**Background**

A maker of pick-and-place robots needs a pneumatic angular gripper for the wrist. It has two swinging jaws that open through 180° in all, so that the fingers clear the work and the robot can leave straight back. We expect to build 800 a year.

**Goals**

- Hold 1.5 kg by friction at 6 bar, with the fingers parallel: friction 0.2, safety factor 3, measured at the middle of the finger pattern.
- Keep gripping to 2° past parallel.
- Give at least 1.5 N m per jaw anywhere in the swing at 6 bar.
- Open or close in 0.3 s.
- Run 5 million cycles before overhaul.
- Works cost below 220 dollars.

**Constraints**

- Closed: at most 90 mm wide, 160 mm long and 55 mm thick, over everything that sticks out. Jaws swinging: at most 210 mm across. Mass: at most 1.1 kg.
- Filtered air at 2 to 7 bar through 1/8 NPT ports, or through 10-32 ports in the rear face. Dry indoor plant with some dust.
- Rear mounting: a 51 x 25 mm pattern with 5/16-18 threads on one diagonal and 5 mm dowels on the other. Flat mounting: two 1/4 inch cap screws, 51 mm apart.
- Existing fingers: two 1/4-20 screws 20 mm apart and two 3 mm dowels 8 mm apart, centred 44.5 mm from the jaw's pivot.
- Customers fit their own switches: round magnetic ones in 4.8 mm slots with 3.2 mm mouths, or inductive ones on 18 x 8 mm holders with a 4-40 screw, whose targets clamp on a 5.5 mm shaft end, 6 mm long.
- We are a machine-building firm with milling, turning, grinding and sheet-metal work. Foundries, forges, moulders, extruders, heat treaters, platers and stockists of standard parts are within reach.

**Design reasoning**

**What the grip asks of the air**

1. **Load case.** Holding 1.5 kg takes 1.5 × 9.81 × 3 / (2 × 0.2) = 110 N on each finger. At 44.5 mm from the pivot that is 4.9 N m per jaw, after friction, with the fingers parallel. The rest of the swing needs only 1.5 N m. Surface pressures are worked at 7 bar, with one jaw touching first and taking the whole piston force.

2. **Torque where the grip is.** One piston drives both jaws, so they move together.
   - Racks and pinions give the same torque everywhere. At 207 N per jaw they need a 23.7 mm pitch radius, and so a 38 mm stroke for 93°. That is 14 mm more than a cam needs, and takes the length to 158 mm of the 160 allowed before the racks have any run-out. A 40 mm bore would bring the stroke back to 23 mm, but makes the body 8 mm thicker, or 55.3 mm over the switch targets' shaft ends if its top stays flat.
   - A straight radial slot in each jaw, driven by a roller from 14.5 mm behind the pivots to 9.5 ahead, fits a 24 mm stroke. With the fingers parallel it gives 5.5 N m, or 124 N at the finger. That leaves only 11% for friction.
   - A curved slot wins. Its arc has a 12 mm radius. At the closed end it stands 15° off the rod's direction and works as a wedge.

3. **Bore of 32 mm, rod of 12 mm.** At 6 bar the closing pull is 0.6 × π/4 × (32² − 12²) = 415 N. With the fingers parallel the cam's lever is 34.2 mm, so each jaw gets 207 × 34.2 = 7.1 N m, or 160 N at the finger. We expect about 120 N after friction. A 25 mm bore with a 10 mm rod would give 4.2 N m before friction, which is too little. In mid swing the lever falls to about 10.4 mm, for 2.2 N m. The jaws close to 3° past parallel, so there is still 2.4 mm of travel in hand when they stand parallel.

**Fitting two swinging heels round one yoke**

4. **Pivots 61 mm apart.** The jaw's heel is an arc of 21.5 mm radius. When the jaw opens, the heel comes to 9 mm from the centre line, and the yoke's web reaches 8.5 mm. The closed width is 79 mm over the heels.

5. **The yoke, or driver.** It is 42CrMo4 and carries a fork at each end, with an 8 mm roller on a 5 mm pin. When one jaw grips alone at 7 bar, the wedge pushes the driver sideways with 484 / tan 14.7° = 1,840 N before friction. A half-round rib on each broad face runs in a guide of the body and takes this. Over two ribs of 11.1 × 3.9 mm it comes to 21 MPa.

6. **Cam contact.** With both jaws gripping at 7 bar, each roller presses with 242 / sin 14.7° = 950 N on a convex flank of 7.9 mm radius, over 8.8 mm. That gives about 1.2 GPa, so the flank is case-hardened and the roller is hardened bearing steel. One jaw alone would see 1.7 GPa before friction. We expect about 1.3 GPa after it.

7. **Pivots that last.** Each pin is fixed in its jaw and turns in two flanged bronze bushes, so that no pin turns in the aluminium. The worst pivot load is 2,600 N, or 1,300 / (6 × 9.5) = 23 MPa on each bush. Ground bosses on the jaw leave 0.05 mm of side play between the cheeks.

**Keeping the air in and the stroke soft**

8. **Cylinder bored in the body.** The bore is hard anodised and polished. The rear airway opens into an undercut behind the piston seal, and the front one lies ahead of the seal at full stroke, so the seal never rubs over a hole. A plug with an O-ring and a retaining ring closes the rear.

9. **Urethane bumpers, no air cushion.** A 3 mm bumper on each piston face ends the stroke. This saves length and parts, but the customer must fit throttles. At 100 mm/s, air passes the 2.5 mm airways at 804 × 100 / 4.9 = 16 m/s, which is no restriction.

10. **Switches.** A magnet ring on the piston trips switches in two slots along the top. The pivot pins stand 6 mm proud for the inductive targets. No cable is fitted. Hoses go to the side ports; to feed air through the rear face instead, the customer takes out its two plugs and shuts the side ports.

**Making 800 a year without dedicated tools**

- **Body:** 6061-T6, milled from plate. It weighs about 0.5 kg; in steel it alone would exceed the mass limit. A casting would still need its bore, gap, guides and threads machined, so at this volume and cost its tooling buys little.
- **Jaws:** 16MnCr5, milled from flat bar, case-hardened at the cam, and ground at the bosses and bore. One part serves both sides, turned over.
- **Driver:** milled from bar already hardened and tempered, so nothing distorts afterwards.
- **Round parts:** all turned from bar. Pivot pins and rollers are 100Cr6, hardened and ground. The rod is C45, ground and hard chromed. The piston is 6061-T6, the plug and seal retainer brass, and the bushes phosphor bronze.
- **Front cover:** laser-cut from 2 mm 5052 sheet.
- **Bought:** seals, wear ring, magnet, bumpers, retaining ring, screws, set-screw plugs and stickers. The pilot-operated check valve meant for the box isn't in the model yet. The cam pins are standard needle rollers, whose length is held closely enough to fit between the cheeks.

**Order of assembly**

1. Press in the four bushes. Fit the airway and manifold plugs with sealant.
2. Push the rod seal in through the bore and press its retainer in behind it.
3. Lay the greased rollers in the driver's forks and drop the cam pins in. Slide the driver in from the front; the upper cheek now keeps the pins in.
4. Stack seals, piston, rings, bumpers and rod on one M6 × 60 screw. Push the stack in from the rear and turn the screw into the driver at 8 N m, with thread locker.
5. Fit the plug seal, the plug and the retaining ring.
6. Push each greased jaw in from the front, its open slot over the roller. Drop in the pivot pin and lock it with a dog point screw.
7. Fit the cover, cycle on air and test for leaks.

For service, first shut off the air and open the check valve's hand vent: air trapped on the closing side pushes the piston back with up to 484 N. It would knock the plug back by up to 1.5 mm as the retaining ring comes off, until the driver meets the gap's floor, and could throw the piston out as its screw lets go. The piston seal comes out from the rear once the retaining ring, the plug and the piston screw are out. A jaw comes off after the front cover, its lock screw and its pin.

**Check against the brief**

- **1.5 kg held:** 110 N needed, 160 N before friction, about 120 N expected. To be tested.
- **180° opening:** met nominally, at 90° per jaw; the slot's play can leave each jaw about 0.4° short. Making that up takes about 0.12 mm more stroke, and at 6 bar the front bumper should yield about 0.25 mm, which covers it.
- **Past parallel:** met, 3° nominal and about 2.7° after the slot's play, against 2°.
- **1.5 N m anywhere:** 2.2 N m before friction, about 1.9 expected. To be tested.
- **0.3 s:** to be tested with fingers and the check valve fitted. At 100 mm/s the stroke takes 24 / 100 = 0.24 s.
- **5 million cycles:** to be tested. The cam under one-jaw gripping is the first thing to watch: case-hardened steel endures about 1.5 GPa, so the drop from 1.7 to 1.3 GPa by friction must be confirmed, or the roller and the flank it runs on widened from 8.8 to about 12 mm.
- **Size:** met. Closed it is 79 mm wide, 144 mm long and 47.3 mm thick over the pin tips, against 90, 160 and 55; the swinging jaws sweep 184 mm of the 210 allowed.
- **Mass:** met by estimate, about 0.9 kg against 1.1.
- **Mounting, ports, fingers and switches:** met as given: 51 × 25 mm at the rear, 51 mm flat; 1/8 NPT and 10-32; screws 20 mm and dowels 8 mm apart, 44.5 mm from the pivot; 4.8 mm slots with 3.2 mm mouths, 18 × 8 mm pockets, 5.5 × 6 mm shaft ends.
- **Air at 2 to 7 bar, some dust:** to be tested. Only surface pressures and the thin wall at the plug seal are worked at 7 bar; bending of the jaws, driver and pivot pins must be worked out too, and running at 2 bar and the grease's life in dust must be tried.
- **Cost:** not costed; it must be, against the 220 dollars, before release. The single jaw pattern, bar and plate stock, bought cam pins and laser-cut cover serve it; the check valve adds to it.

**Trade-offs and open risks**

- The wedge does not lock, so with nothing to trap the air the work would drop when the supply fails, and that can hurt someone. Each gripper must therefore come with a pilot-operated check valve with a hand vent, still to be added to the parts list. The customer fits it in the closing line, close to the gripper, with its pilot on the opening line. Before release, the jaws must be shown to hold 1.5 kg with the supply cut off. A leak or a burst hose between valve and gripper can still drop the work, and the jaws stay clamped without supply until the vent is opened. Both hazards stay open: the valve should screw straight into the closing port, and the buyer must say who works within reach.
- Grip falls quickly as the jaws open past parallel.
- The slot's 0.2 mm of play lets a closed finger shake about 0.5 mm at its screws when there is no air.
- The gap stays open at the sides for the jaws, so dust can reach the grease. If the life test in dust fails, the gap needs brush strips at its sides, which yield to the jaws.
- The wall between the plug seal's groove and each switch slot is only 0.7 mm. At 7 bar its hoop stress is about 0.7 × 17.75 / 0.7 = 18 MPa, against a fatigue strength near 95 MPa bare and 40 MPa hard anodised.

design.py (build123d, millimetres) builds the pieces and their assembly, and ends with product, the parts list, where each made piece names the folder of its shop programs. Its other words: bodies: what moves as one, the first standing still; joins: how the copies of a body hold; joints: a tree, each at 0 in the pose drawn; flexible: thin and springy; stops: copies that meet at the end of a range; loops: pins that close a linkage; order: each copy with the way it comes from, and how far; show: about six seconds of the product at work; stands: false if it is held, hung or bolted down; mounted: what a wall, door or bench holds; part_of: the larger machine; yearly: how many are made in a year; spec: the ratings, loads, sizes and flows of such a product; drives: what moves each axis; tools: tool points with their payload; tolerances: datums, sizes and fits that matter, by piece.

FILE: design.py
"""Pneumatic angular gripper, 32 mm bore, two cam-driven jaws, 180 degrees of opening."""
from collections import namedtuple
from math import asin, degrees, pi, radians, sin, sqrt, tan

from build123d import *


INCH = 25.4
Thread = namedtuple("Thread", "name d pitch drill")
MOUNT_THREAD = Thread("5/16-18 UNC", 7.94, INCH / 18, 6.6)
FINGER_THREAD = Thread("1/4-20 UNC", 6.35, INCH / 20, 5.1)
MANIFOLD_THREAD = Thread("10-32 UNF", 4.83, INCH / 32, 4.05)
HOLDER_THREAD = Thread("4-40 UNC", 2.84, INCH / 40, 2.25)
PORT_THREAD = Thread("1/8-27 NPT", 10.24, INCH / 27, 8.6)  # ASME B1.20.1, with its major diameter at the face
PORT_TAPER, PORT_MAKE_UP = 1 / 16, 6.9  # on the diameter; how far a tightened fitting goes in
M3, M4, M6 = Thread("M3", 3, 0.5, 2.5), Thread("M4", 4, 0.7, 3.3), Thread("M6", 6, 1, 5)
EDGE = 0.4  # broken edges
MOUTH = 0.3  # chamfer at the mouth of a hole
DRILL_POINT, REAM_STOCK, REAM_ROOM, REAM_SHORT = 140, 0.2, 0.7, 0.5  # a reamer stops short of a drill's point, or of a flat floor
COAT = 0.025  # the hard anodising closes a bore or a gap by so much
SIDES = (1, -1)

# Body: the origin is on the bore's axis in the rear face, and y runs toward the jaws
BLOCK_W, BLOCK_L, BLOCK_R = 66, 60.5, 1
HEAD_W, BODY_L = 77, 102.5
BELOW, ABOVE = 19.8, 21.5  # from the axis to the broad faces
SHOULDER_R, NECK_R = 4, 1
NOSE_CUT, NOSE_R = 3.2, 1.5
PIVOT_X, PIVOT_Y = 30.5, 82.5
JAW_HUB_T, JAW_PLAY = 17, 0.05  # over the jaw's thrust bosses; side play on the coated cheeks
GAP, GAP_FLOOR = JAW_HUB_T + JAW_PLAY + COAT, 59.5  # between the cheeks
GAP_LEAD = 0.8  # lead-in along the whole nose

# Mounting
MOUNT_X, MOUNT_Z, MOUNT_DEPTH = 25.5, 12.5, 13  # depths of threads and holes
MOUNT_HOLES = [(MOUNT_X, -MOUNT_Z), (-MOUNT_X, MOUNT_Z)]
DOWEL_HOLES = [(MOUNT_X, MOUNT_Z), (-MOUNT_X, -MOUNT_Z)]
DOWEL_D, DOWEL_DEPTH = 5, 6  # H7, for ISO 8734 dowels
BOLT_Y, BOLT_SINK_D, BOLT_SINK_DEPTH = 26.5, 11.2, 7  # for 1/4 inch cap screws, ASME B18.3
BOLT_THREAD_DEPTH = 16  # tapped from below

# Cylinder
BORE, BORE_END = 32, 52.5  # H7 and Ra 0.3 when coated and polished
RECESS_D, RECESS_DEPTH = 33.3, 6.8  # depth
STOP_D, STOP_L = 32.6, 1  # a cone that stops the plug, and is wide enough for the piston seal to slip through
RELIEF_Y0, RELIEF_Y1 = 8.6, 11.4  # an undercut at the recess's diameter, into which the rear airways open
LEAD_L = 1.8  # the cone beyond it that leads the piston seal into the bore
GROOVE_D = 35.5  # for the N5000-131 ring, and for the plug seal
RING_Y, RING_GROOVE_W = 2.2, 1.4
PLUG_O_RING, PLUG_SEAL_Y, PLUG_SEAL_W = (33, 1.5), 4.5, 2.1  # the plug seal and its groove
ROD_D, ROD_HOLE = 12, 12.2
RETAINER_D, RETAINER_T, RETAINER_BORE, RETAINER_PRESS = 20, 2, 12.6, 0.04  # it closes the rod seal's pocket
ROD_SEAL_D, ROD_SEAL_H, ROD_SEAL_W = 16, 3, 3.3  # a U-cup and its pocket, which is open toward the bore
ROD_SEAL_Y = BORE_END + RETAINER_T
PRESSURE, TOP_PRESSURE = 6, 7  # bar

# Air
PORTS = [(11.3, 2.5), (42.6, -1.7)]  # y, z: open, close
PORT_THREAD_DEPTH, PORT_DEPTH = round(PORT_MAKE_UP + 2.5 * PORT_THREAD.pitch, 1), 11.5  # with the tap's lead; under the covers
AIRWAY_D = M3.drill
AIRWAYS = [((RELIEF_Y0 + RELIEF_Y1) / 2, PORTS[0][1]), (45.4, PORTS[1][1])]  # they open in the undercut and ahead of the wear ring
MANIFOLDS = [(-MOUNT_X, 0), (17.4, -MOUNT_Z)]  # x, z: open, close
MANIFOLD_THREAD_DEPTH, MANIFOLD_OVERRUN = 8, 2
RISER_X = 19  # joins the close manifold to the front airway
AIRWAY_PLUG_L, AIRWAY_PLUG_SUNK = 4, 0.2  # they shut the outer ends of the cross drillings
AIRWAY_THREAD_DEPTH = AIRWAY_PLUG_SUNK + AIRWAY_PLUG_L + 1.5 * M3.pitch
MANIFOLD_PLUG_L, MANIFOLD_PLUG_SUNK, MANIFOLD_PLUG_KEY = 4.8, 1.5, 2.4

# Switch slots and the pockets for switch holders
SWITCH_X, SWITCH_D, SWITCH_MOUTH = 8.6, 4.8, 3.2
SWITCH_Z = ABOVE - 2.5
SWITCH_L = 65
ENTRY_Y0, ENTRY_Y1 = 66, 92
HOLDER_X, HOLDER_Y, HOLDER_L, HOLDER_W, HOLDER_DEPTH = 27.5, 68, 18, 8, 0.7
HOLDER_THREAD_DEPTH = 5

# Bore plug and retaining ring
PLUG_D, PLUG_Y = RECESS_D - 0.1, 3.5
PLUG_END, PLUG_LEAD = 8, (0.45, 1.2)  # its inner face, and its lead-in for the seal (deep, long)
BOSS_D, BOSS_H = 23.2, 3.1
RING_T, RING_BACK, RING_END, RING_LUG, RING_GAP = 1.27, 3.3, 1.7, 4.6, 19  # N5000-131; its lugs pass between boss and recess
EYE_R, EYE_ANGLE, EYE_D = 15.1, 25, 2
LUG_R = EYE_R + RING_LUG - GROOVE_D / 2

# Piston, from its rear face
STROKE = 24
PISTON_D, PISTON_L, NOSE_D = 31.7, 14.5, 31
HUB_D, HUB_ROOT, HUB_H = 17, 16.2, 1.5  # undercut, so that each bumper is held behind a lip
BUMPER_BORE, BUMPER_D, BUMPER_T = 16, 24, 3  # gives 0.3 at the top pressure and 0.8 under a blow of 0.2 J; the hub stays clear
PISTON_Y = PLUG_END + BUMPER_T
PISTON_O_RING, SEAL_GROOVE = (27.5, 2.5), (2.4, 3.3, 27.7)  # grooves: start, width, diameter
WEAR_GROOVE = (6.6, 2.5, 29)
MAGNET_GROOVE = (10, 3.5, 25)
MAGNET_D, SPLIT, RING_PLAY = 30.6, 1.5, 0.1
SCREW_HOLE, SCREW_HEAD, SCREW_L, SCREW_SUNK = 6.4, 13.44, 60, 0.1  # ISO 10642 M6, tightened to 8 N m
SCREW_O_RING, GLAND_D, GLAND_W = (6, 1.5), 8.4, 1.9  # on the screw's plain shank, one in the piston and one in the rod
GLAND_END = SCREW_SUNK + (SCREW_HEAD - M6.d) / 2 + GLAND_W - HUB_H
SPIGOT_D, SPIGOT_L = GLAND_D - 0.04, 2.5

# Driver, from the line of its cam pins, with its rollers and rod
CAM_X, CAM_Y = 20, PIVOT_Y - 14.5  # piston retracted
DRIVER_H, DRIVER_BACK, DRIVER_WEB, ARM_R, FORK = 16.8, 7, 17, 4.5, 9.6
SOCKET_D, SOCKET_DEPTH = ROD_D + 0.05, 1.5
CAM_PIN_D, CAM_PIN_L, CAM_PIN_SEAT, CAM_PIN_RUN = 5, 15.8, 5.03, 5.05  # a slip fit: the pin stands on a ledge in the lower arm, under the upper cheek
CAM_PIN_DEPTH, CAM_PIN_DRILL = CAM_PIN_L + 0.3, 4.65  # the ledge is where the reamer stops in the drilled hole
CAM_PIN_R = 0.2  # the corners of a needle roller, DIN 5402-3 form B, whose length is h13
FORK_LEAD_X = 13  # the fork's lead-in runs round the eye from here
ROLLER_D, ROLLER_L = 8, FORK - 0.2
GREASE_D, GREASE_W = 5.7, 1.5  # a groove in the roller's bore holds its grease
RIB_R, RIB_PLAY = 4, 0.1  # a half-round rib on each face runs in a guide of the cheek, and takes the side force when one jaw touches first
GUIDE_D, GUIDE_Z, GUIDE_END = 2 * RIB_R + RIB_PLAY, DRIVER_H / 2 + 0.05, GAP_FLOOR + REAM_SHORT
ROD_Y = PISTON_Y + PISTON_L + HUB_H
ROD_L = CAM_Y - DRIVER_BACK + SOCKET_DEPTH - ROD_Y
ROD_FIT, ROD_BORE, ROD_COUNTERBORE = ROD_D - 0.04, 6.6, SPIGOT_L + GLAND_W
ROD_LEAD = (0.4, 1)  # deep, long: eases the rod through its seal

# Jaw: the origin is on its pivot, the finger points along y, and the outer face looks toward +x
CLOSED, OPEN = -3, 90  # degrees outward from parallel
JAW_T, JAW_L, JAW_OUTER, FINGER_T, HEEL_R = 16, 61, 8, 9, 21.5
JAW_CORNER_R, TIP_R = 1, 0.5
JAW_INNER, FLANK, FLANK_ANGLE, ROOT_R = 19, 13, 30, 6.5
FLANK_NORMAL = Vector(0, 1).rotate(Axis.Z, FLANK_ANGLE)
FINGER_Y, FINGER_PITCH, FINGER_DOWEL_PITCH, FINGER_DOWEL_D = 44.5, 20, 8, 3  # dowel holes H7
HEEL_HOLE_Y, ROOT_DOWEL_Y = -11.5, 10.5
HEEL_THREAD_DEPTH, HEEL_HOLE_DEPTH, ROOT_DOWEL_DEPTH = 7, 9, 6
TONGUE_T, TONGUE_R, RELIEF_R = 9, 0.5, ARM_R + 0.4
SLOT_W, SLOT_R, SLOT_RUN_IN, SLOT_RUN_OUT, LIP_R = ROLLER_D + 0.2, 12, 0.3, 8, 0.6
JAW_HUB_D = 11  # a ground thrust boss on each face, chamfered to lead it between the cheeks
LOCK_SCREW_L, DOG_D, DOG_L = 10, 2.5, 2  # ISO 4028
LOCK_Z = 3  # off the middle: above it in the right jaw, and below it in the left, which lies turned over

# Pivot pin and bushes
PIVOT_D, PIN_D, PIN_SEAT, PIN_SUNK = 6, 5.97, 5.98, 0.3  # bores of the bushes once pressed in, the pin, and its ground seat in the jaw
BUSH_BORE = PIVOT_D + 0.02  # E7 before pressing, as in ISO 4379: the press closes it
TIP_D, TIP_H, TIP_BLEND = 5.5, 6, 0.8
NOTCH_DEPTH, NOTCH_ANGLE, NOTCH_HEAD = 0.9, 11, 1  # whistle notch for a switch target
NOTCH_L = NOTCH_DEPTH / sin(radians(NOTCH_ANGLE))
NOTCH_TURN = 30  # it faces outward, and so far toward the rear
FLAT_R, FLAT_W = 2.2, 3  # a slot for the lock screw's dog; each jaw's screw meets only the slot at its own height
FLATS = [(s * (90 + FLANK_ANGLE + NOTCH_TURN), s * LOCK_Z) for s in SIDES]  # angle, z
BUSH_D, BUSH_L, BUSH_PRESS, BUSH_LEAD = 7.6, 11, 0.03, (0.2, 0.6)  # lead-in: deep, long
FLANGE_D, FLANGE_T, FLANGE_SEAT = 8.8, 1, 9.2  # the flange stops in a counterbore
FLANGE_Z = BELOW - 0.1  # from the axis to each flange's outer face
COLLAR_D = 8.5  # the pin's collar stands on the upper flange, flush with the top
NECK_D, NECK_W, CENTRE_D = 5.6, 1, 2.5  # the wheel's run-out under the collar, and the centre hole in the foot

# Front cover and stickers
COVER_W, COVER_T, COVER_R = 50, 2, 0.5
COVER_H, COVER_MID = BELOW + ABOVE, (ABOVE - BELOW) / 2
COVER_SCREWS = [(x * 13.5, COVER_MID + z * 14) for x in SIDES for z in SIDES]  # centred on the cover, so that it fits either way round
COVER_HOLE, COVER_SCREW_L, COVER_THREAD_DEPTH = 3.4, 8, 7.5
STICKER_D, FILM = 16, 0.2  # the port covers are peeled off before use
LABEL_W, LABEL_H, LABEL_Y, LABEL_Z = 12.5, 25, 25.8, -5.2


def roller_in_jaw(travel, angle):
    """The roller's centre in the jaw's own plane."""
    return Vector(CAM_X - PIVOT_X, CAM_Y - PIVOT_Y + travel).rotate(Axis.Z, angle)


# The cam slot is one arc through the roller's closed and open places. The roller runs in along it
# until it passes the line of the pivots, and then out again; a straight mouth lets it in.
SLOT_CLOSED, SLOT_OPEN = roller_in_jaw(0, CLOSED), roller_in_jaw(STROKE, OPEN)
_chord = SLOT_CLOSED - SLOT_OPEN
SLOT_CENTRE = (SLOT_CLOSED + SLOT_OPEN) / 2 + _chord.normalized().rotate(Axis.Z, 90) * sqrt(SLOT_R**2 - _chord.length**2 / 4)
SLOT_WAY = (SLOT_CLOSED - SLOT_CENTRE).normalized().rotate(Axis.Z, 90)


def slot_point(reach):
    """The point of the slot's centre line at that distance from the pivot."""
    along = (reach**2 + SLOT_CENTRE.length**2 - SLOT_R**2) / (2 * SLOT_CENTRE.length)
    way = SLOT_CENTRE.normalized()
    return way * along + way.rotate(Axis.Z, -90) * sqrt(reach**2 - along**2)


SLOT_INNER = slot_point(PIVOT_X - CAM_X - SLOT_RUN_IN)
RELIEF_CENTRE = slot_point(PIVOT_X - CAM_X)


def drill_depth(thread, depth):
    """A blind thread is drilled two pitches deeper."""
    return round(depth + 2 * thread.pitch, 1)


def drilled_hole(d, depth):
    Hole(d / 2, depth)
    with Locations((0, 0, -depth)):
        Cone(0, d / 2, d / 2 / tan(radians(DRILL_POINT / 2)), align=(Align.CENTER, Align.CENTER, Align.MAX), mode=Mode.SUBTRACT)


def tapped_hole(thread, depth, drilled=None):
    CounterSinkHole(thread.d / 2, thread.d / 2 + MOUTH, depth, 90)
    drilled_hole(thread.drill, drilled or drill_depth(thread, depth))


def reamed_hole(d, depth):
    CounterSinkHole(d / 2, d / 2 + MOUTH, depth, 90)
    drilled_hole(d - REAM_STOCK, depth + REAM_ROOM)


def facing(normal, *points):
    """Places on a face that looks along normal."""
    return Locations(*[Plane(point, z_dir=normal) for point in points])


def half_section(points):
    """The (radius, z) outline of a turned piece."""
    with BuildSketch(Plane.XZ, mode=Mode.PRIVATE) as section:
        with BuildLine():
            Polyline(*points, close=True)
        make_face()
    return section.sketch


def nearest(sketch, point):
    return sketch.vertices().sort_by_distance(tuple(point))[0]


def body_outline():
    half = [(BLOCK_W / 2, 0, BLOCK_R), (BLOCK_W / 2, BLOCK_L, NECK_R), (HEAD_W / 2, BLOCK_L, SHOULDER_R),
            (HEAD_W / 2, BODY_L - NOSE_CUT, NOSE_R), (COVER_W / 2, BODY_L, 0)]
    corners = half + [(-x, y, r) for x, y, r in reversed(half)]
    with BuildSketch(mode=Mode.PRIVATE) as plan:
        Polygon(*[(x, y) for x, y, _ in corners], align=None)
        for x, y, r in corners:
            if r:
                fillet(nearest(plan, (x, y)), r)
    return plan.sketch


def cylinder_wall():
    """(radius, y) from the rear face to the bore's floor, without the grooves."""
    recess, stop, bore = RECESS_D / 2, STOP_D / 2, (BORE + COAT) / 2
    return [(recess + MOUTH, 0), (recess, MOUTH), (recess, RECESS_DEPTH), (stop, RECESS_DEPTH + STOP_L), (stop, PLUG_END),
            (recess, RELIEF_Y0), (recess, RELIEF_Y1), (bore, RELIEF_Y1 + LEAD_L), (bore, BORE_END)]


def seal_pocket():
    """(radius, y) from the bore's floor to the rod hole: the retainer's seat and the rod seal's pocket."""
    seat, cup = RETAINER_D / 2, ROD_SEAL_D / 2
    return [(seat + MOUTH, BORE_END), (seat, BORE_END + MOUTH), (seat, ROD_SEAL_Y), (cup + MOUTH, ROD_SEAL_Y), (cup, ROD_SEAL_Y + MOUTH),
            (cup, ROD_SEAL_Y + ROD_SEAL_W), (ROD_HOLE / 2 + MOUTH, ROD_SEAL_Y + ROD_SEAL_W), (ROD_HOLE / 2, ROD_SEAL_Y + ROD_SEAL_W + MOUTH)]


def nose_line():
    """(x, y) along the front of the cheeks, from left to right."""
    half = [(COVER_W / 2, BODY_L), (HEAD_W / 2, BODY_L - NOSE_CUT)]
    return [(-x, y) for x, y in reversed(half)] + half


def gap_flare():
    """Section of the gap's lead-in, from the nose's face."""
    with BuildSketch(mode=Mode.PRIVATE) as flare:
        Polygon((-GAP_LEAD, -GAP / 2), (GAP_LEAD, -GAP / 2 - 2 * GAP_LEAD), (GAP_LEAD, GAP / 2 + 2 * GAP_LEAD), (-GAP_LEAD, GAP / 2), align=None)
    return flare.face()


def make_body():
    top, bottom, side = Plane.XY.offset(ABOVE), Plane.XY.offset(-BELOW), BLOCK_W / 2
    with BuildPart() as body:
        with BuildSketch(bottom):
            add(body_outline())
        extrude(amount=BELOW + ABOVE)
        rims = body.edges().group_by(Axis.Z)[0] + body.edges().group_by(Axis.Z)[-1]
        chamfer([edge for edge in rims if edge.center().Y < BODY_L - EDGE], EDGE)

        # Jaw gap with its lead-in, and the driver's guides
        with Locations((0, GAP_FLOOR)):
            Box(2 * HEAD_W, BODY_L, GAP, align=(Align.CENTER, Align.MIN, Align.CENTER), mode=Mode.SUBTRACT)
        flares = [Plane.YZ.offset(x) * Pos(y, 0) * gap_flare() for x, y in nose_line()]
        loft(flares, ruled=True, mode=Mode.SUBTRACT)
        with facing((0, 1, 0), *[(0, BODY_L, z * GUIDE_Z) for z in SIDES]):
            CounterSinkHole(GUIDE_D / 2, GUIDE_D / 2 + GAP_LEAD, BODY_L - GUIDE_END, 90)
            Hole((GUIDE_D - REAM_STOCK) / 2, BODY_L - GAP_FLOOR)
        with facing((0, 1, 0), *[(x, BODY_L, z) for x, z in COVER_SCREWS]):
            tapped_hole(M3, COVER_THREAD_DEPTH)

        # Pivot bores, with a shoulder for each bush's flange
        for face, way in ((ABOVE, 1), (BELOW, -1)):
            with facing((0, 0, way), *[(x * PIVOT_X, PIVOT_Y, way * face) for x in SIDES]):
                Hole(FLANGE_SEAT / 2, face - FLANGE_Z + FLANGE_T)
            with facing((0, 0, way), *[(x * PIVOT_X, PIVOT_Y, way * (FLANGE_Z - FLANGE_T)) for x in SIDES]):
                CounterSinkHole(BUSH_D / 2, BUSH_D / 2 + MOUTH, face, 90)

        # Cylinder, and the grooves for the retaining ring and the plug seal
        with BuildSketch():
            with BuildLine():
                Polyline((0, 0), *cylinder_wall(), *seal_pocket(), (ROD_HOLE / 2, GAP_FLOOR), (0, GAP_FLOOR), close=True)
            make_face()
        revolve(axis=Axis.Y, mode=Mode.SUBTRACT)
        for start, width in ((RING_Y, RING_GROOVE_W), (PLUG_SEAL_Y, PLUG_SEAL_W)):
            with facing((0, 1, 0), (0, start + width / 2, 0)):
                Cylinder(GROOVE_D / 2, width, mode=Mode.SUBTRACT)

        # Mounting holes
        with facing((0, -1, 0), *[(x, 0, z) for x, z in MOUNT_HOLES]):
            tapped_hole(MOUNT_THREAD, MOUNT_DEPTH)
        with facing((0, -1, 0), *[(x, 0, z) for x, z in DOWEL_HOLES]):
            reamed_hole(DOWEL_D, DOWEL_DEPTH)
        with facing((0, 0, 1), *[(x * MOUNT_X, BOLT_Y, ABOVE) for x in SIDES]):
            Hole(BOLT_SINK_D / 2, BOLT_SINK_DEPTH)
        with facing((0, 0, -1), *[(x * MOUNT_X, BOLT_Y, -BELOW) for x in SIDES]):
            tapped_hole(MOUNT_THREAD, BOLT_THREAD_DEPTH, BELOW + ABOVE)

        # Ports, manifold ports and the drillings between them
        with facing((1, 0, 0), *[(side, y, z) for y, z in PORTS]):
            Cone((PORT_THREAD.d - PORT_TAPER * PORT_THREAD_DEPTH) / 2, PORT_THREAD.d / 2, PORT_THREAD_DEPTH,
                 align=(Align.CENTER, Align.CENTER, Align.MAX), mode=Mode.SUBTRACT)
            CounterSinkHole(PORT_THREAD.drill / 2, PORT_THREAD.d / 2 + MOUTH, PORT_DEPTH, 90)
        with facing((1, 0, 0), *[(side, y, z) for y, z in AIRWAYS]):
            Hole(AIRWAY_D / 2, side - BORE / 2 + 1)
        for (x, z), (y, _) in zip(MANIFOLDS, AIRWAYS):
            with facing((0, -1, 0), (x, 0, z)):
                tapped_hole(MANIFOLD_THREAD, MANIFOLD_THREAD_DEPTH, y + MANIFOLD_OVERRUN)
        with facing((-1, 0, 0), (-side, AIRWAYS[0][0], 0)):
            tapped_hole(M3, AIRWAY_THREAD_DEPTH, side - BORE / 2 + 1)
        with facing((0, 0, -1), (RISER_X, AIRWAYS[1][0], -BELOW)):
            tapped_hole(M3, AIRWAY_THREAD_DEPTH, BELOW + AIRWAYS[1][1])

        # Switch slots
        with facing((0, -1, 0), *[(x * SWITCH_X, 0, SWITCH_Z) for x in SIDES]):
            Hole(SWITCH_D / 2, SWITCH_L)
        with BuildSketch(top):
            with Locations(*[(x * SWITCH_X, ENTRY_Y0 / 2) for x in SIDES]):
                Rectangle(SWITCH_MOUTH, ENTRY_Y0)
        extrude(amount=SWITCH_Z - ABOVE, mode=Mode.SUBTRACT)
        with BuildSketch(top):
            with Locations(*[(x * SWITCH_X, (ENTRY_Y0 + ENTRY_Y1) / 2) for x in SIDES]):
                SlotCenterToCenter(ENTRY_Y1 - ENTRY_Y0, SWITCH_D, rotation=90)
        extrude(amount=SWITCH_Z - SWITCH_D / 2 - ABOVE, mode=Mode.SUBTRACT)

        # Pockets for switch holders
        with BuildSketch(top):
            with Locations(*[(x * HOLDER_X, HOLDER_Y) for x in SIDES]):
                SlotOverall(HOLDER_L, HOLDER_W)
        extrude(amount=-HOLDER_DEPTH, mode=Mode.SUBTRACT)
        with facing((0, 0, 1), *[(x * HOLDER_X, HOLDER_Y, ABOVE - HOLDER_DEPTH) for x in SIDES]):
            Hole(HOLDER_THREAD.d / 2, HOLDER_THREAD_DEPTH)
            drilled_hole(HOLDER_THREAD.drill, drill_depth(HOLDER_THREAD, HOLDER_THREAD_DEPTH))
    return body.part


def jaw_plan():
    """The jaw's outline: flat faces, and a heel that is an arc about the pivot."""
    finger = JAW_OUTER - FINGER_T
    flank = [(x, (FLANK - x * FLANK_NORMAL.X) / FLANK_NORMAL.Y) for x in (finger, -JAW_INNER)]
    heel = [(x, -sqrt(HEEL_R**2 - x**2)) for x in (-JAW_INNER, JAW_OUTER)]
    tip = [(JAW_OUTER, JAW_L), (finger, JAW_L)]
    with BuildSketch(mode=Mode.PRIVATE) as plan:
        with BuildLine():
            Polyline(heel[1], *tip, *flank, heel[0])
            ThreePointArc(heel[0], (0, -HEEL_R), heel[1])
        make_face()
        for corner, r in zip(tip + flank + heel, (TIP_R, TIP_R, ROOT_R, JAW_CORNER_R, JAW_CORNER_R, JAW_CORNER_R)):
            fillet(nearest(plan, corner), r)
    return plan.sketch


def cam_slot():
    inner, closed = (SLOT_INNER - SLOT_CENTRE).normalized(), (SLOT_CLOSED - SLOT_CENTRE).normalized()
    half, mouth = SLOT_W / 2, SLOT_CLOSED + SLOT_WAY * SLOT_RUN_OUT
    with BuildSketch(mode=Mode.PRIVATE) as slot:
        with BuildLine():
            for s in SIDES:
                RadiusArc(SLOT_CLOSED + closed * half * s, SLOT_INNER + inner * half * s, SLOT_R + half * s)
                Line(SLOT_CLOSED + closed * half * s, mouth + closed * half * s)
            ThreePointArc(SLOT_INNER + inner * half, SLOT_INNER + inner.rotate(Axis.Z, -90) * half, SLOT_INNER - inner * half)
            Line(mouth + closed * half, mouth - closed * half)
        make_face()
    return slot.sketch


def jaw_outline():
    """The plan less the cam slot, whose lips are rounded to lead the roller in."""
    plan, slot = jaw_plan(), cam_slot()
    with BuildSketch(mode=Mode.PRIVATE) as outline:
        add(plan)
        add(slot, mode=Mode.SUBTRACT)
        fillet([v for v in outline.vertices() if v.distance_to(plan.wire()) + v.distance_to(slot.wire()) < 0.001], LIP_R)
    return outline.sketch


def make_jaw():
    with BuildPart() as jaw:
        extrude(jaw_outline(), amount=JAW_T / 2, both=True)
        chamfer(jaw.edges().group_by(Axis.Z)[0] + jaw.edges().group_by(Axis.Z)[-1], MOUTH)

        # Tongue for the driver's fork
        for s in SIDES:
            with BuildPart(mode=Mode.SUBTRACT) as step:
                with BuildSketch(Plane.XY.offset(s * TONGUE_T / 2)):
                    with Locations(RELIEF_CENTRE + (RELIEF_R, RELIEF_R)):
                        RectangleRounded(2 * HEEL_R, 2 * HEEL_R, RELIEF_R, align=Align.MAX)
                extrude(amount=s * JAW_T)
                fillet(step.edges().group_by(Axis.Z, reverse=s < 0)[0], TONGUE_R)

        # Thrust bosses, pivot bore and lock screw
        with BuildPart() as hub:
            Cylinder(JAW_HUB_D / 2, JAW_HUB_T)
            chamfer(hub.edges().filter_by(GeomType.CIRCLE), EDGE)
        for s in SIDES:
            with facing((0, 0, s), (0, 0, s * JAW_HUB_T / 2)):
                CounterSinkHole(PIN_SEAT / 2, PIN_SEAT / 2 + MOUTH, JAW_HUB_T / 2, 90)
        with Locations(Plane(FLANK_NORMAL * FLANK + (0, 0, LOCK_Z), z_dir=FLANK_NORMAL)):
            Cylinder(M4.d / 2, FLANK, align=(Align.CENTER, Align.CENTER, Align.MAX), mode=Mode.SUBTRACT)
            Cone(M4.d / 2, M4.d / 2 + MOUTH, MOUTH, align=(Align.CENTER, Align.CENTER, Align.MAX), mode=Mode.SUBTRACT)

        # Threads and dowel holes for the user's fingers
        with facing((1, 0, 0), *[(JAW_OUTER, FINGER_Y + s * FINGER_PITCH / 2, 0) for s in SIDES]):
            CounterSinkHole(FINGER_THREAD.d / 2, FINGER_THREAD.d / 2 + MOUTH, FINGER_T, 90)
        with facing((1, 0, 0), *[(JAW_OUTER, FINGER_Y + s * FINGER_DOWEL_PITCH / 2, 0) for s in SIDES]):
            CounterSinkHole(FINGER_DOWEL_D / 2, FINGER_DOWEL_D / 2 + MOUTH, FINGER_T, 90)
        with facing((1, 0, 0), (JAW_OUTER, HEEL_HOLE_Y, 0)):
            tapped_hole(FINGER_THREAD, HEEL_THREAD_DEPTH, HEEL_HOLE_DEPTH)
        with facing((1, 0, 0), (JAW_OUTER, ROOT_DOWEL_Y, 0)):
            reamed_hole(FINGER_DOWEL_D, ROOT_DOWEL_DEPTH)
    return jaw.part


def pin_section():
    """(radius, z) of the pivot pin; z = 0 is the middle of the jaw."""
    foot, head, r, collar, tip = PIN_SUNK - BELOW, ABOVE + TIP_H, PIN_D / 2, COLLAR_D / 2, TIP_D / 2
    return [(r - 0.5, foot), (r, foot + 1), (r, FLANGE_Z), (collar, FLANGE_Z), (collar, ABOVE), (tip, ABOVE), (tip, head - MOUTH), (tip - MOUTH, head)]


def make_pivot_pin():
    section = pin_section()
    foot, head = section[0][1], section[-1][1]
    with BuildPart() as pin:
        revolve(half_section([(0, foot + CENTRE_D / 2), (CENTRE_D / 2, foot), *section, (0, head)]), Axis.Z)
        fillet(pin.edges().filter_by_position(Axis.Z, ABOVE - MOUTH, ABOVE + MOUTH).sort_by(SortBy.RADIUS)[0], TIP_BLEND)
        with BuildSketch(Plane.XY.offset(FLANGE_Z)):
            Circle(COLLAR_D / 2)
            Circle(NECK_D / 2, mode=Mode.SUBTRACT)
        extrude(amount=-NECK_W, mode=Mode.SUBTRACT)
        with Locations(Location((TIP_D / 2 - NOTCH_DEPTH, 0, ABOVE + TIP_H - NOTCH_HEAD), (0, -NOTCH_ANGLE, 0))):
            Box(TIP_D, 2 * TIP_D, NOTCH_L, align=(Align.MIN, Align.CENTER, Align.MAX), mode=Mode.SUBTRACT)
        with Locations(*[Rot(0, 0, angle) * Pos(FLAT_R, 0, z) for angle, z in FLATS]):
            Box(PIN_D, PIN_D, FLAT_W, align=(Align.MIN, Align.CENTER, Align.CENTER), mode=Mode.SUBTRACT)
    return pin.part


def bush_outside():
    """(radius, z) from the nose to the flange; z = 0 is the flange's outer face."""
    r, flange = (BUSH_D + BUSH_PRESS) / 2, FLANGE_D / 2
    return [(r - BUSH_LEAD[0], BUSH_L), (r, BUSH_L - BUSH_LEAD[1]), (r, FLANGE_T), (flange, FLANGE_T), (flange, 0)]


def make_pivot_bush():
    r = BUSH_BORE / 2
    with BuildPart() as bush:
        revolve(half_section([*bush_outside(), (r + MOUTH, 0), (r, MOUTH), (r, BUSH_L - MOUTH), (r + MOUTH, BUSH_L)]), Axis.Z)
    return bush.part


def driver_plan():
    """A yoke: straight in front, and swept back from the two eyes to the rod's seat."""
    seat = Vector(DRIVER_WEB / 2, -DRIVER_BACK)
    reach = Vector(CAM_X, 0) - seat
    touch = seat + reach.normalized().rotate(Axis.Z, -degrees(asin(ARM_R / reach.length))) * sqrt(reach.length**2 - ARM_R**2)
    with BuildSketch(mode=Mode.PRIVATE) as plan:
        with BuildLine():
            for s in SIDES:
                Line((s * seat.X, seat.Y), (s * touch.X, touch.Y))
                ThreePointArc((s * touch.X, touch.Y), (s * (CAM_X + ARM_R), 0), (s * CAM_X, ARM_R))
            Line((-seat.X, seat.Y), seat)
            Line((-CAM_X, ARM_R), (CAM_X, ARM_R))
        make_face()
    return plan.sketch


def make_driver():
    with BuildPart() as driver:
        extrude(driver_plan(), amount=DRIVER_H / 2, both=True)

        # Forks: the mouth with its lead-in, then the throat
        with Locations(*[(s * (FORK_LEAD_X + CAM_X / 2), 0) for s in SIDES]):
            Box(CAM_X, 2 * DRIVER_BACK, FORK, mode=Mode.SUBTRACT)
        eyes = driver.edges().filter_by(GeomType.CIRCLE)
        chamfer(eyes.filter_by_position(Axis.Z, -FORK / 2 - MOUTH, FORK / 2 + MOUTH), MOUTH)
        with Locations(*[(s * (DRIVER_WEB + CAM_X) / 2, 0) for s in SIDES]):
            Box(CAM_X, 2 * DRIVER_BACK, FORK, mode=Mode.SUBTRACT)

        # Guide ribs
        for z in SIDES:
            with BuildPart() as rib:
                with facing((0, 1, 0), (0, -DRIVER_BACK, z * DRIVER_H / 2)):
                    Cylinder(RIB_R, DRIVER_BACK + ARM_R, align=(Align.CENTER, Align.CENTER, Align.MIN))
                chamfer(rib.edges().filter_by(GeomType.CIRCLE).sort_by(Axis.Y)[0], EDGE)

        # Seats of the cam pins and of the rod
        with facing((0, 0, 1), *[(x * CAM_X, 0, DRIVER_H / 2) for x in SIDES]):
            CounterSinkHole(CAM_PIN_SEAT / 2, CAM_PIN_SEAT / 2 + MOUTH, CAM_PIN_DEPTH, 90)
            Hole(CAM_PIN_DRILL / 2, DRIVER_H)
        with facing((0, -1, 0), (0, -DRIVER_BACK, 0)):
            Hole(SOCKET_D / 2, SOCKET_DEPTH)
            Cone(SOCKET_D / 2, SOCKET_D / 2 + MOUTH, MOUTH, align=(Align.CENTER, Align.CENTER, Align.MAX), mode=Mode.SUBTRACT)
        with facing((0, -1, 0), (0, SOCKET_DEPTH - DRIVER_BACK, 0)):
            CounterSinkHole(M6.d / 2, M6.d / 2 + MOUTH, DRIVER_BACK + ARM_R, 90)
    return driver.part


def make_roller():
    with BuildPart() as roller:
        Cylinder(ROLLER_D / 2, ROLLER_L)
        Hole(CAM_PIN_RUN / 2)
        chamfer(roller.edges().filter_by(GeomType.CIRCLE), MOUTH)
        Cylinder(GREASE_D / 2, GREASE_W, mode=Mode.SUBTRACT)
    return roller.part


def make_seal_retainer():
    with BuildPart() as retainer:
        Cylinder((RETAINER_D + RETAINER_PRESS) / 2, RETAINER_T)
        Hole(RETAINER_BORE / 2)
        chamfer(retainer.edges().filter_by(GeomType.CIRCLE), MOUTH)
    return retainer.part


def make_rod():
    r, seat = ROD_FIT / 2, GLAND_D / 2
    with BuildPart() as rod:
        revolve(half_section([(seat + MOUTH, 0), (r - MOUTH, 0), (r, MOUTH), (r, ROD_L - ROD_LEAD[1]), (r - ROD_LEAD[0], ROD_L),
                              (ROD_BORE / 2, ROD_L), (ROD_BORE / 2, ROD_COUNTERBORE), (seat, ROD_COUNTERBORE), (seat, MOUTH)]), Axis.Z)
    return rod.part


def piston_outside():
    """(radius, z) from the rear hub to the spigot, without the grooves."""
    r, hub, root, spigot, front = PISTON_D / 2, HUB_D / 2, HUB_ROOT / 2, SPIGOT_D / 2, PISTON_L + HUB_H
    step = MAGNET_GROOVE[0] + MAGNET_GROOVE[1] / 2
    return [(hub - MOUTH, -HUB_H), (hub, MOUTH - HUB_H), (root, 0), (r - 0.8, 0), (r, 0.8), (r, step), (NOSE_D / 2, step),
            (NOSE_D / 2, PISTON_L - MOUTH), (NOSE_D / 2 - MOUTH, PISTON_L), (root, PISTON_L), (hub, front - MOUTH), (hub - MOUTH, front),
            (spigot, front), (spigot, front + SPIGOT_L - MOUTH), (spigot - MOUTH, front + SPIGOT_L)]


def make_piston():
    outside = piston_outside()
    with BuildPart() as piston:
        revolve(half_section([(0, outside[0][1]), *outside, (0, outside[-1][1])]), Axis.Z)
        for start, width, d in (SEAL_GROOVE, WEAR_GROOVE, MAGNET_GROOVE):
            with BuildSketch(Plane.XY.offset(start)):
                Circle(BORE / 2)
                Circle(d / 2, mode=Mode.SUBTRACT)
            extrude(amount=width, mode=Mode.SUBTRACT)
        with facing((0, 0, -1), (0, 0, -HUB_H)):
            CounterSinkHole(SCREW_HOLE / 2, SCREW_HEAD / 2 + SCREW_SUNK, counter_sink_angle=90)
            Hole(GLAND_D / 2, HUB_H + GLAND_END)
    return piston.part


def plug_section():
    """(radius, z) of the bore plug; z = 0 is the shoulder that bears on the ring."""
    r, boss, inner = PLUG_D / 2, BOSS_D / 2, PLUG_END - PLUG_Y
    return [(boss - MOUTH, -BOSS_H), (boss, MOUTH - BOSS_H), (boss, 0), (r - 0.1, 0), (r, 0.1), (r, inner - PLUG_LEAD[1]), (r - PLUG_LEAD[0], inner)]


def make_bore_plug():
    section = plug_section()
    with BuildPart() as plug:
        revolve(half_section([(0, section[0][1]), *section, (0, section[-1][1])]), Axis.Z)
    return plug.part


def make_front_cover():
    with BuildPart() as cover:
        with BuildSketch():
            with Locations((0, COVER_MID)):
                RectangleRounded(COVER_W, COVER_H, COVER_R)
            with Locations(*COVER_SCREWS):
                Circle(COVER_HOLE / 2, mode=Mode.SUBTRACT)
        extrude(amount=COVER_T)
    return cover.part


# Bought parts

def make_ring(inner, outer, length, split=0.0):
    with BuildPart() as ring:
        with BuildSketch():
            Circle(outer / 2)
            Circle(inner / 2, mode=Mode.SUBTRACT)
            if split:
                Rectangle(split, outer, align=(Align.CENTER, Align.MIN), mode=Mode.SUBTRACT)
        extrude(amount=length)
    return ring.part


def make_o_ring(bore, cord):
    with BuildPart() as ring:
        Torus((bore + cord) / 2, cord / 2)
    return ring.part


def make_rod_seal():
    """U-cup, lips toward z = 0."""
    inner, outer, high = ROD_D / 2, ROD_SEAL_D / 2, ROD_SEAL_H
    mid = (inner + outer) / 2
    with BuildPart() as seal:
        revolve(half_section([(inner + 0.1, high), (inner + 0.1, 1.8), (inner - 0.2, 0.4), (inner + 0.1, 0), (mid - 0.5, 0), (mid - 0.15, 1.5),
                              (mid + 0.15, 1.5), (mid + 0.5, 0), (outer - 0.1, 0), (outer + 0.2, 0.4), (outer - 0.1, 1.8), (outer - 0.1, high)]), Axis.Z)
    return seal.part


def make_retaining_ring():
    """Tapered internal ring, its gap toward +y."""
    r, shift = GROOVE_D / 2 - 0.02, (RING_BACK - RING_END) / 2
    with BuildPart() as ring:
        with BuildSketch():
            Circle(r)
            with Locations((0, shift)):
                Circle(r - RING_END - shift, mode=Mode.SUBTRACT)
            Polygon((0, 0), (BORE * tan(radians(RING_GAP)), BORE), (-BORE * tan(radians(RING_GAP)), BORE), align=None, mode=Mode.SUBTRACT)
            with PolarLocations(EYE_R, 2, 90 - EYE_ANGLE, 4 * EYE_ANGLE):
                Circle(LUG_R)
                Circle(EYE_D / 2, mode=Mode.SUBTRACT)
        extrude(amount=RING_T)
    return ring.part


def make_screw(d, length, key, head=(), socket_top=0.0, socket_depth=2.0, point=()):
    """Socket screw along -z; head and point are its (radius, z) outlines from the top down."""
    r = d / 2
    outline = [*(head or [(r, 0)]), *(point or [(r, 0.12 * d - length), (0.38 * d, -length)])]
    with BuildPart() as screw:
        revolve(half_section([(0, outline[0][1]), *outline, (0, -length)]), Axis.Z)
        with BuildSketch(Plane.XY.offset(socket_top)):
            RegularPolygon(key / 2, 6, major_radius=False)
        extrude(amount=-socket_depth, mode=Mode.SUBTRACT)
    return screw.part


def make_cam_pin():
    with BuildPart() as pin:
        Cylinder(CAM_PIN_D / 2, CAM_PIN_L)
        fillet(pin.edges().filter_by(GeomType.CIRCLE), CAM_PIN_R)
    return pin.part


def make_port_cover():
    with BuildPart() as cover:
        with BuildSketch():
            Circle(STICKER_D / 2)
        extrude(amount=FILM)
    return cover.part


def make_label():
    with BuildPart() as label:
        with BuildSketch():
            RectangleRounded(LABEL_H, LABEL_W, 0.5)
        extrude(amount=FILM)
    return label.part


def at(x, y, z, turn=(0, 0, 0)):
    """A place given from the body's origin; the body lies on its lower face."""
    return Location((x, y, z + BELOW), turn)

# Where a piece's z points
FORWARD, BACKWARD, RIGHTWARD, LEFTWARD, UPWARD, DOWNWARD = (-90, 0, 0), (90, 0, 0), (0, 90, 0), (0, -90, 0), (0, 0, 0), (180, 0, 0)

if __name__ == "__main__":
    body, jaw, pivot_pin, driver = make_body(), make_jaw(), make_pivot_pin(), make_driver()
    roller, bush, rod, piston = make_roller(), make_pivot_bush(), make_rod(), make_piston()
    bore_plug, seal_retainer, front_cover = make_bore_plug(), make_seal_retainer(), make_front_cover()
    bumper = make_ring(BUMPER_BORE, BUMPER_D, BUMPER_T)
    wear_ring = make_ring(WEAR_GROOVE[2], BORE - 0.06, WEAR_GROOVE[1] - RING_PLAY, SPLIT)
    magnet = make_ring(MAGNET_GROOVE[2], MAGNET_D, MAGNET_GROOVE[1] - RING_PLAY, SPLIT)
    piston_seal, plug_seal, rod_seal = make_o_ring(*PISTON_O_RING), make_o_ring(*PLUG_O_RING), make_rod_seal()
    screw_seal, retaining_ring, cam_pin = make_o_ring(*SCREW_O_RING), make_retaining_ring(), make_cam_pin()
    piston_screw = make_screw(M6.d, SCREW_L, 4, [(SCREW_HEAD / 2, 0), (M6.d / 2, (M6.d - SCREW_HEAD) / 2)], socket_depth=2.6)
    cover_screw = make_screw(M3.d, COVER_SCREW_L, 2, [(1.3, 1.65), (2.1, 1.2), (2.6, 0.66), (2.85, 0.25), (2.85, 0), (M3.d / 2, 0)], 1.65, 1.1)
    dog = [(M4.d / 2, DOG_L + (M4.d - DOG_D) / 2 - LOCK_SCREW_L), (DOG_D / 2, DOG_L - LOCK_SCREW_L), (DOG_D / 2, -LOCK_SCREW_L)]
    lock_screw = make_screw(M4.d, LOCK_SCREW_L, 2, socket_depth=2.5, point=dog)
    airway_plug = make_screw(M3.d, AIRWAY_PLUG_L, 1.5, socket_depth=1.5)
    manifold_plug = make_screw(MANIFOLD_THREAD.d, MANIFOLD_PLUG_L, MANIFOLD_PLUG_KEY)
    port_cover, label = make_port_cover(), make_label()

    pivots = [at(s * PIVOT_X, PIVOT_Y, 0, (0, 0, -s * CLOSED)) for s in SIDES]
    jaws = [pivots[0], pivots[1] * Rot(0, 180, 0)]
    lock = Location(Plane(FLANK_NORMAL * (FLAT_R + LOCK_SCREW_L) + (0, 0, LOCK_Z), z_dir=FLANK_NORMAL))

    assembly = Compound(children=[
        at(0, 0, 0) * body,  # Body-1
        *[at(s * PIVOT_X, PIVOT_Y, z * FLANGE_Z, turn) * bush for z, turn in zip(SIDES, (DOWNWARD, UPWARD)) for s in SIDES],  # Pivot bush
        at(AIRWAY_PLUG_SUNK - BLOCK_W / 2, AIRWAYS[0][0], 0, LEFTWARD) * airway_plug,  # Airway plug-1
        at(RISER_X, AIRWAYS[1][0], AIRWAY_PLUG_SUNK - BELOW, DOWNWARD) * airway_plug,  # Airway plug-2
        *[at(x, MANIFOLD_PLUG_SUNK, z, BACKWARD) * manifold_plug for x, z in MANIFOLDS],  # Manifold plug
        at(0, ROD_SEAL_Y + ROD_SEAL_W - ROD_SEAL_H, 0, FORWARD) * rod_seal,  # Rod seal-1
        at(0, BORE_END + RETAINER_T / 2, 0, FORWARD) * seal_retainer,  # Seal retainer-1
        at(0, PLUG_SEAL_Y + PLUG_SEAL_W / 2, 0, FORWARD) * plug_seal,  # Plug seal-1
        at(0, PLUG_Y, 0, FORWARD) * bore_plug,  # Bore plug-1
        at(0, RING_Y, 0, FORWARD) * retaining_ring,  # Retaining ring-1
        at(0, PISTON_Y, 0, FORWARD) * piston,  # Piston-1
        at(0, PISTON_Y + SEAL_GROOVE[0] + SEAL_GROOVE[1] / 2, 0, FORWARD) * piston_seal,  # Piston seal-1
        at(0, PISTON_Y + WEAR_GROOVE[0] + RING_PLAY / 2, 0, FORWARD) * wear_ring,  # Wear ring-1
        at(0, PISTON_Y + MAGNET_GROOVE[0] + RING_PLAY / 2, 0, FORWARD) * magnet,  # Magnet ring-1
        *[at(0, PISTON_Y + y, 0, FORWARD) * bumper for y in (-BUMPER_T, PISTON_L)],  # Bumper
        at(0, ROD_Y, 0, FORWARD) * rod,  # Rod-1
        at(0, PISTON_Y - HUB_H + SCREW_SUNK, 0, BACKWARD) * piston_screw,  # Piston screw-1
        *[at(0, y - GLAND_W / 2, 0, FORWARD) * screw_seal for y in (PISTON_Y + GLAND_END, ROD_Y + ROD_COUNTERBORE)],  # Screw seal
        at(0, CAM_Y, 0) * driver,  # Driver-1
        *[at(s * CAM_X, CAM_Y, (DRIVER_H + CAM_PIN_L) / 2 - CAM_PIN_DEPTH) * cam_pin for s in SIDES],  # Cam pin
        *[at(s * CAM_X, CAM_Y, 0) * roller for s in SIDES],  # Roller
        *[place * jaw for place in jaws],  # Jaw
        *[place * Rot(0, 0, turn) * pivot_pin for place, turn in zip(pivots, (-NOTCH_TURN, 180 + NOTCH_TURN))],  # Pivot pin
        *[place * lock * lock_screw for place in jaws],  # Lock screw
        at(0, BODY_L + COVER_T, 0, BACKWARD) * front_cover,  # Front cover-1
        *[at(x, BODY_L + COVER_T, z, FORWARD) * cover_screw for x, z in COVER_SCREWS],  # Cover screw
        *[at(BLOCK_W / 2, y, z, RIGHTWARD) * port_cover for y, z in PORTS],  # Port cover
        at(BLOCK_W / 2, LABEL_Y, LABEL_Z, RIGHTWARD) * label,  # Label-1
    ])


def copies(name, *numbers):
    return [f"{name}-{n}" for n in numbers]


def jaw_steps(n, s):
    """A jaw goes in from the front, along the mouth of its cam slot, with slot and bosses greased. Its pin drops in until the collar stands."""
    way, lock = -SLOT_WAY.rotate(Axis.Z, -CLOSED), FLANK_NORMAL.rotate(Axis.Z, -CLOSED)
    return [{"put": [f"Jaw-{n}"], "from": [s * way.X, way.Y, 0], "travel": 50},
            {"put": [f"Pivot pin-{n}"], "from": [0, 0, 1], "travel": 45},
            {"put": [f"Lock screw-{n}"], "from": [s * lock.X, lock.Y, 0], "travel": 25}]


PUSH = round(PRESSURE / 10 * pi / 4 * BORE**2)
PULL = round(PRESSURE / 10 * pi / 4 * (BORE**2 - ROD_D**2))
SWING = OPEN - CLOSED
PARALLEL = 2.4  # travel at which the fingers stand parallel
GRIP_POINT = Vector(PIVOT_X, PIVOT_Y, BELOW) + Vector(JAW_OUTER - FINGER_T, FINGER_Y).rotate(Axis.Z, -CLOSED)
CAM_CENTRE = Vector(PIVOT_X, PIVOT_Y, BELOW) + SLOT_CENTRE.rotate(Axis.Z, -CLOSED)
CAM_ARC = round((SLOT_CLOSED - SLOT_CENTRE).get_angle(SLOT_INNER - SLOT_CENTRE), 1)
PORT_POINTS = [[BLOCK_W / 2 - 2, y, BELOW + z] for y, z in PORTS]
CHAMBER_POINTS = [[BORE / 2 - 2, y, BELOW] for y in (PLUG_END + BUMPER_T / 2, BORE_END - BUMPER_T / 2)]
GRIP = 360  # N on each finger at the closed end of the cam, at the top pressure and without friction
HEEL_CORNER = Vector(JAW_OUTER, -sqrt(HEEL_R**2 - JAW_OUTER**2)).rotate(Axis.Z, -CLOSED)

product = {
    "name": "Pneumatic angular gripper, 32 mm bore, 180 degrees",
    "yearly": 800,
    "pieces": {
        "Body": {"folder": "body", "material": "aluminium 6061-T6", "finish": "#60605e anodised aluminium"},
        "Jaw": {"folder": "jaw", "material": "case-hardening steel 16MnCr5", "finish": "#7a7a71 phosphated steel"},
        "Pivot pin": {"folder": "pivot_pin", "material": "bearing steel 100Cr6", "finish": "polished steel"},
        "Driver": {"folder": "driver", "material": "alloy steel 42CrMo4", "finish": "blackened steel"},
        "Roller": {"folder": "roller", "material": "bearing steel 100Cr6", "finish": "steel"},
        "Pivot bush": {"folder": "pivot_bush", "material": "phosphor bronze", "finish": "bronze"},
        "Rod": {"folder": "rod", "material": "steel C45", "finish": "chrome"},
        "Piston": {"folder": "piston", "material": "aluminium 6061-T6", "finish": "aluminium"},
        "Bore plug": {"folder": "bore_plug", "material": "brass C360", "finish": "brass"},
        "Seal retainer": {"folder": "seal_retainer", "material": "brass C360", "finish": "brass"},
        "Front cover": {"folder": "front_cover", "material": "aluminium 5052-H32", "finish": "#60605e anodised aluminium"},
        "Cam pin": {"bought": f"hardened needle roller DIN 5402-3 B {CAM_PIN_D}x{CAM_PIN_L}", "material": "hardened steel", "finish": "steel", "grams": 2.4},
        "Piston seal": {"bought": "ORING {}x{}".format(*PISTON_O_RING), "material": "rubber NBR", "finish": "black rubber"},
        "Plug seal": {"bought": "ORING {}x{}".format(*PLUG_O_RING), "material": "rubber NBR", "finish": "black rubber"},
        "Screw seal": {"bought": "ORING {}x{}".format(*SCREW_O_RING), "material": "rubber NBR", "finish": "black rubber"},
        "Rod seal": {"bought": "pneumatic U-cup rod seal 12x16x3, NBR", "material": "rubber NBR", "finish": "black rubber", "grams": 0.3},
        "Wear ring": {"bought": "split piston guide ring 32x29x2.4, acetal", "material": "acetal (POM)", "finish": "white plastic", "flexible": True, "grams": 0.5},
        "Magnet ring": {"bought": "split rubber-bonded piston magnet for a 32 mm bore", "material": "rubber NBR", "finish": "#3a2f2a rubber", "grams": 3},
        "Bumper": {"bought": f"urethane bumper washer {BUMPER_BORE}x{BUMPER_D}x{BUMPER_T}, 90 Shore A", "material": "TPU", "finish": "#d9a441 rubber", "grams": 0.9},
        "Retaining ring": {"bought": "internal retaining ring N5000-131 (circlip, 1 5/16 inch bore)", "material": "spring steel", "finish": "blackened steel", "flexible": True, "grams": 2.7},
        "Piston screw": {"bought": f"ISO10642 M6x{SCREW_L}", "finish": "blackened steel"},
        "Lock screw": {"bought": f"dog point set screw ISO 4028 M4x{LOCK_SCREW_L}", "material": "steel", "finish": "blackened steel", "grams": 0.6,
                       "threads": [{"male": True, "d": M4.d, "pitch": M4.pitch, "from": [0, 0, 0], "to": [0, 0, DOG_L - LOCK_SCREW_L]}]},
        "Cover screw": {"bought": f"ISO7380 M3x{COVER_SCREW_L}", "finish": "blackened steel"},
        "Manifold plug": {"bought": "socket set screw 10-32 x 3/16 with thread sealant", "material": "steel", "finish": "blackened steel", "grams": 0.5,
                          "threads": [{"male": True, "d": MANIFOLD_THREAD.d, "pitch": MANIFOLD_THREAD.pitch, "from": [0, 0, 0], "to": [0, 0, -MANIFOLD_PLUG_L]}]},
        "Airway plug": {"bought": f"ISO4026 M3x{AIRWAY_PLUG_L}", "finish": "blackened steel"},
        "Port cover": {"bought": "round self-adhesive label 16 mm", "material": "PET", "finish": "#f3ecdc plastic", "grams": 0.05},
        "Label": {"bought": "self-adhesive label 25 x 12.5", "material": "PET", "finish": "#e6e2d6 plastic", "grams": 0.08},
    },
    "bodies": {
        "frame": ["Body-1"],
        "piston": ["Piston-1", "Piston seal-1", "Wear ring-1", "Magnet ring-1", *copies("Bumper", 1, 2), "Rod-1", "Piston screw-1", "Driver-1",
                   *copies("Screw seal", 1, 2), *copies("Cam pin", 1, 2)],
        "right roller": ["Roller-1"],
        "left roller": ["Roller-2"],
        "right jaw": ["Jaw-1", "Pivot pin-1", "Lock screw-1"],
        "left jaw": ["Jaw-2", "Pivot pin-2", "Lock screw-2"],
    },
    "joins": [
        *[[copy, "Body-1", "press"] for copy in copies("Pivot bush", 1, 2, 3, 4) + ["Seal retainer-1"]],
        *[[copy, "Piston-1", "snap"] for copy in copies("Bumper", 1, 2)],
        *[[copy, "Body-1", "glue"] for copy in copies("Port cover", 1, 2) + ["Label-1"]],
        *[[copy, "Body-1", "glue"] for copy in copies("Manifold plug", 1, 2) + copies("Airway plug", 1, 2) + copies("Cover screw", 1, 2, 3, 4)],
        *[[f"Lock screw-{n}", f"Jaw-{n}", "glue"] for n in (1, 2)],
        ["Piston screw-1", "Driver-1", "glue"],
    ],
    "joints": [
        {"name": "stroke", "type": "slide", "on": "frame", "moves": "piston", "at": [0, PISTON_Y, BELOW], "axis": [0, 1, 0], "range": [0, STROKE]},
        {"name": "right swing", "type": "hinge", "on": "frame", "moves": "right jaw", "at": [PIVOT_X, PIVOT_Y, BELOW], "axis": [0, 0, -1], "range": [0, SWING]},
        {"name": "left swing", "type": "hinge", "on": "frame", "moves": "left jaw", "at": [-PIVOT_X, PIVOT_Y, BELOW], "axis": [0, 0, 1], "range": [0, SWING]},
        {"name": "right cam", "type": "hinge", "on": "right jaw", "moves": "right roller", "at": list(CAM_CENTRE), "axis": [0, 0, -1], "range": [0, CAM_ARC]},
        {"name": "left cam", "type": "hinge", "on": "left jaw", "moves": "left roller", "at": [-CAM_CENTRE.X, CAM_CENTRE.Y, BELOW], "axis": [0, 0, 1], "range": [0, CAM_ARC]},
    ],
    "loops": [
        {"between": ["right roller", "piston"], "at": [CAM_X, CAM_Y, BELOW], "axis": [0, 0, 1]},
        {"between": ["left roller", "piston"], "at": [-CAM_X, CAM_Y, BELOW], "axis": [0, 0, 1]},
    ],
    "stops": [
        {"joint": "stroke", "at": 0, "between": ["Bumper-1", "Bore plug-1"]},
        {"joint": "stroke", "at": STROKE, "between": ["Bumper-2", "Body-1"]},
    ],
    # Supply: air at 2 to 7 bar from an outside 5/2 valve. The rear port opens the jaws and the front port closes them.
    # Rated is the closing force and peak the opening force, before friction. Without air the cam does not lock.
    # No switch, cable or board is fitted; the slots, the holder pockets and the pin tips take the user's switches.
    "drives": [{"joint": "stroke", "by": ["Body-1", "Piston-1"], "rated": PULL, "peak": PUSH, "speed": 100}],
    "tools": [{"on": "Jaw-1", "at": list(GRIP_POINT), "payload_kg": 1.5}],  # two fingers at 120 N and a friction of 0.2 hold three times this
    # Lubrication: lithium EP2 grease with MoS2 in the rollers, cam slots, guides and bushes and on the thrust bosses;
    # a mineral seal grease on the bore, the rod and every seal.
    "order": [
        {"put": ["Body-1"]},
        {"put": copies("Pivot bush", 1, 2), "from": [0, 0, 1], "travel": 15},
        {"put": copies("Pivot bush", 3, 4), "from": [0, 0, -1], "travel": 15},
        {"put": ["Airway plug-1"], "from": [-1, 0, 0], "travel": 10},
        {"put": ["Airway plug-2"], "from": [0, 0, -1], "travel": 10},
        {"put": copies("Manifold plug", 1, 2), "from": [0, -1, 0], "travel": 12},
        {"put": ["Rod seal-1"], "from": [0, -1, 0], "travel": 62},  # pushed straight in, heel first
        {"put": ["Seal retainer-1"], "from": [0, -1, 0], "travel": 60},
        {"group": "driver", "steps": [
            {"put": ["Driver-1"]},
            {"put": copies("Roller", 1, 2), "from": [0, 1, 0], "travel": 12},  # packed with grease, and laid on the lower arm
            {"put": copies("Cam pin", 1, 2), "from": [0, 0, 1], "travel": 24}]},
        {"put": ["@driver"], "from": [0, 1, 0], "travel": 46},
        {"group": "piston", "steps": [
            {"put": ["Piston screw-1"]},
            {"put": ["Screw seal-1"], "from": [0, 1, 0], "travel": 60},
            {"put": ["Piston-1"], "from": [0, 1, 0], "travel": 62},
            {"put": ["Piston seal-1"], "from": [0, -1, 0], "travel": 10},
            {"put": ["Wear ring-1"], "from": [0, 1, 0], "travel": 55},
            {"put": ["Magnet ring-1"], "from": [0, 1, 0], "travel": 52},
            {"put": ["Bumper-1"], "from": [0, -1, 0], "travel": 6},
            {"put": ["Bumper-2"], "from": [0, 1, 0], "travel": 48},
            {"put": ["Screw seal-2"], "from": [0, 1, 0], "travel": 44},
            {"put": ["Rod-1"], "from": [0, 1, 0], "travel": 46}]},
        {"put": ["@piston"], "from": [0, -1, 0], "travel": 75},  # its screw is turned into the driver through the open bore
        {"put": ["Plug seal-1"], "from": [0, -1, 0], "travel": 12},
        {"put": ["Bore plug-1"], "from": [0, -1, 0], "travel": 14},
        {"put": ["Retaining ring-1"], "from": [0, -1, 0], "travel": 8},
        *jaw_steps(1, 1),
        *jaw_steps(2, -1),
        {"put": ["Front cover-1"], "from": [0, 1, 0], "travel": 45},
        {"put": copies("Cover screw", 1, 2, 3, 4), "from": [0, 1, 0], "travel": 12},
        {"put": copies("Port cover", 1, 2), "from": [1, 0, 0], "travel": 10},
        {"put": ["Label-1"], "from": [1, 0, 0], "travel": 10},
    ],
    "show": [
        {"move": {"stroke": STROKE}, "seconds": 1.8},
        {"move": {"stroke": PARALLEL}, "seconds": 1.5},
        {"move": {"stroke": 0}, "seconds": 0.7},
        {"move": {"stroke": STROKE}, "seconds": 1},
        {"move": {"stroke": 0}, "seconds": 1},
    ],
    # The press seats stay tight in their H7 bores at both limits
    "tolerances": {
        "Pivot bush": {"features": [{"at": [(BUSH_D + BUSH_PRESS) / 2, 0, BUSH_L / 2], "size": "js7"}]},
        "Seal retainer": {"features": [{"at": [(RETAINER_D + RETAINER_PRESS) / 2, 0, 0], "size": "js7"}]},
    },
    "stands": False,
    "mounted": ["Body-1"],
    "part_of": "pick-and-place robot",
    "spec": {
        "grams": 900,
        "size": [round(2 * (PIVOT_X + HEEL_CORNER.X)), PIVOT_Y + JAW_L, BELOW + ABOVE + TIP_H],
        "mates": [["Body-1", "1/8 NPT"], ["Body-1", "5/16-18"], ["Jaw-1", "1/4-20"]],
        "work": [{"drive": "stroke", "by": "fluid", "out": "right swing", "travel": SWING, "newtons": 1500, "rated": PULL}],  # N mm, in mid swing
        "loads": [{"in": "Body-1", "bar": TOP_PRESSURE},
                  {"on": "Jaw-1", "newtons": GRIP, "way": [1, 0, 0], "at": list(GRIP_POINT)},
                  {"on": "Jaw-2", "newtons": GRIP, "way": [-1, 0, 0], "at": [-GRIP_POINT.X, GRIP_POINT.Y, BELOW]}],
        "flows": [{"of": "air", "bar": PRESSURE, "in": port, "out": chamber, "bore": 2.5} for port, chamber in zip(PORT_POINTS, CHAMBER_POINTS)],
    },
}
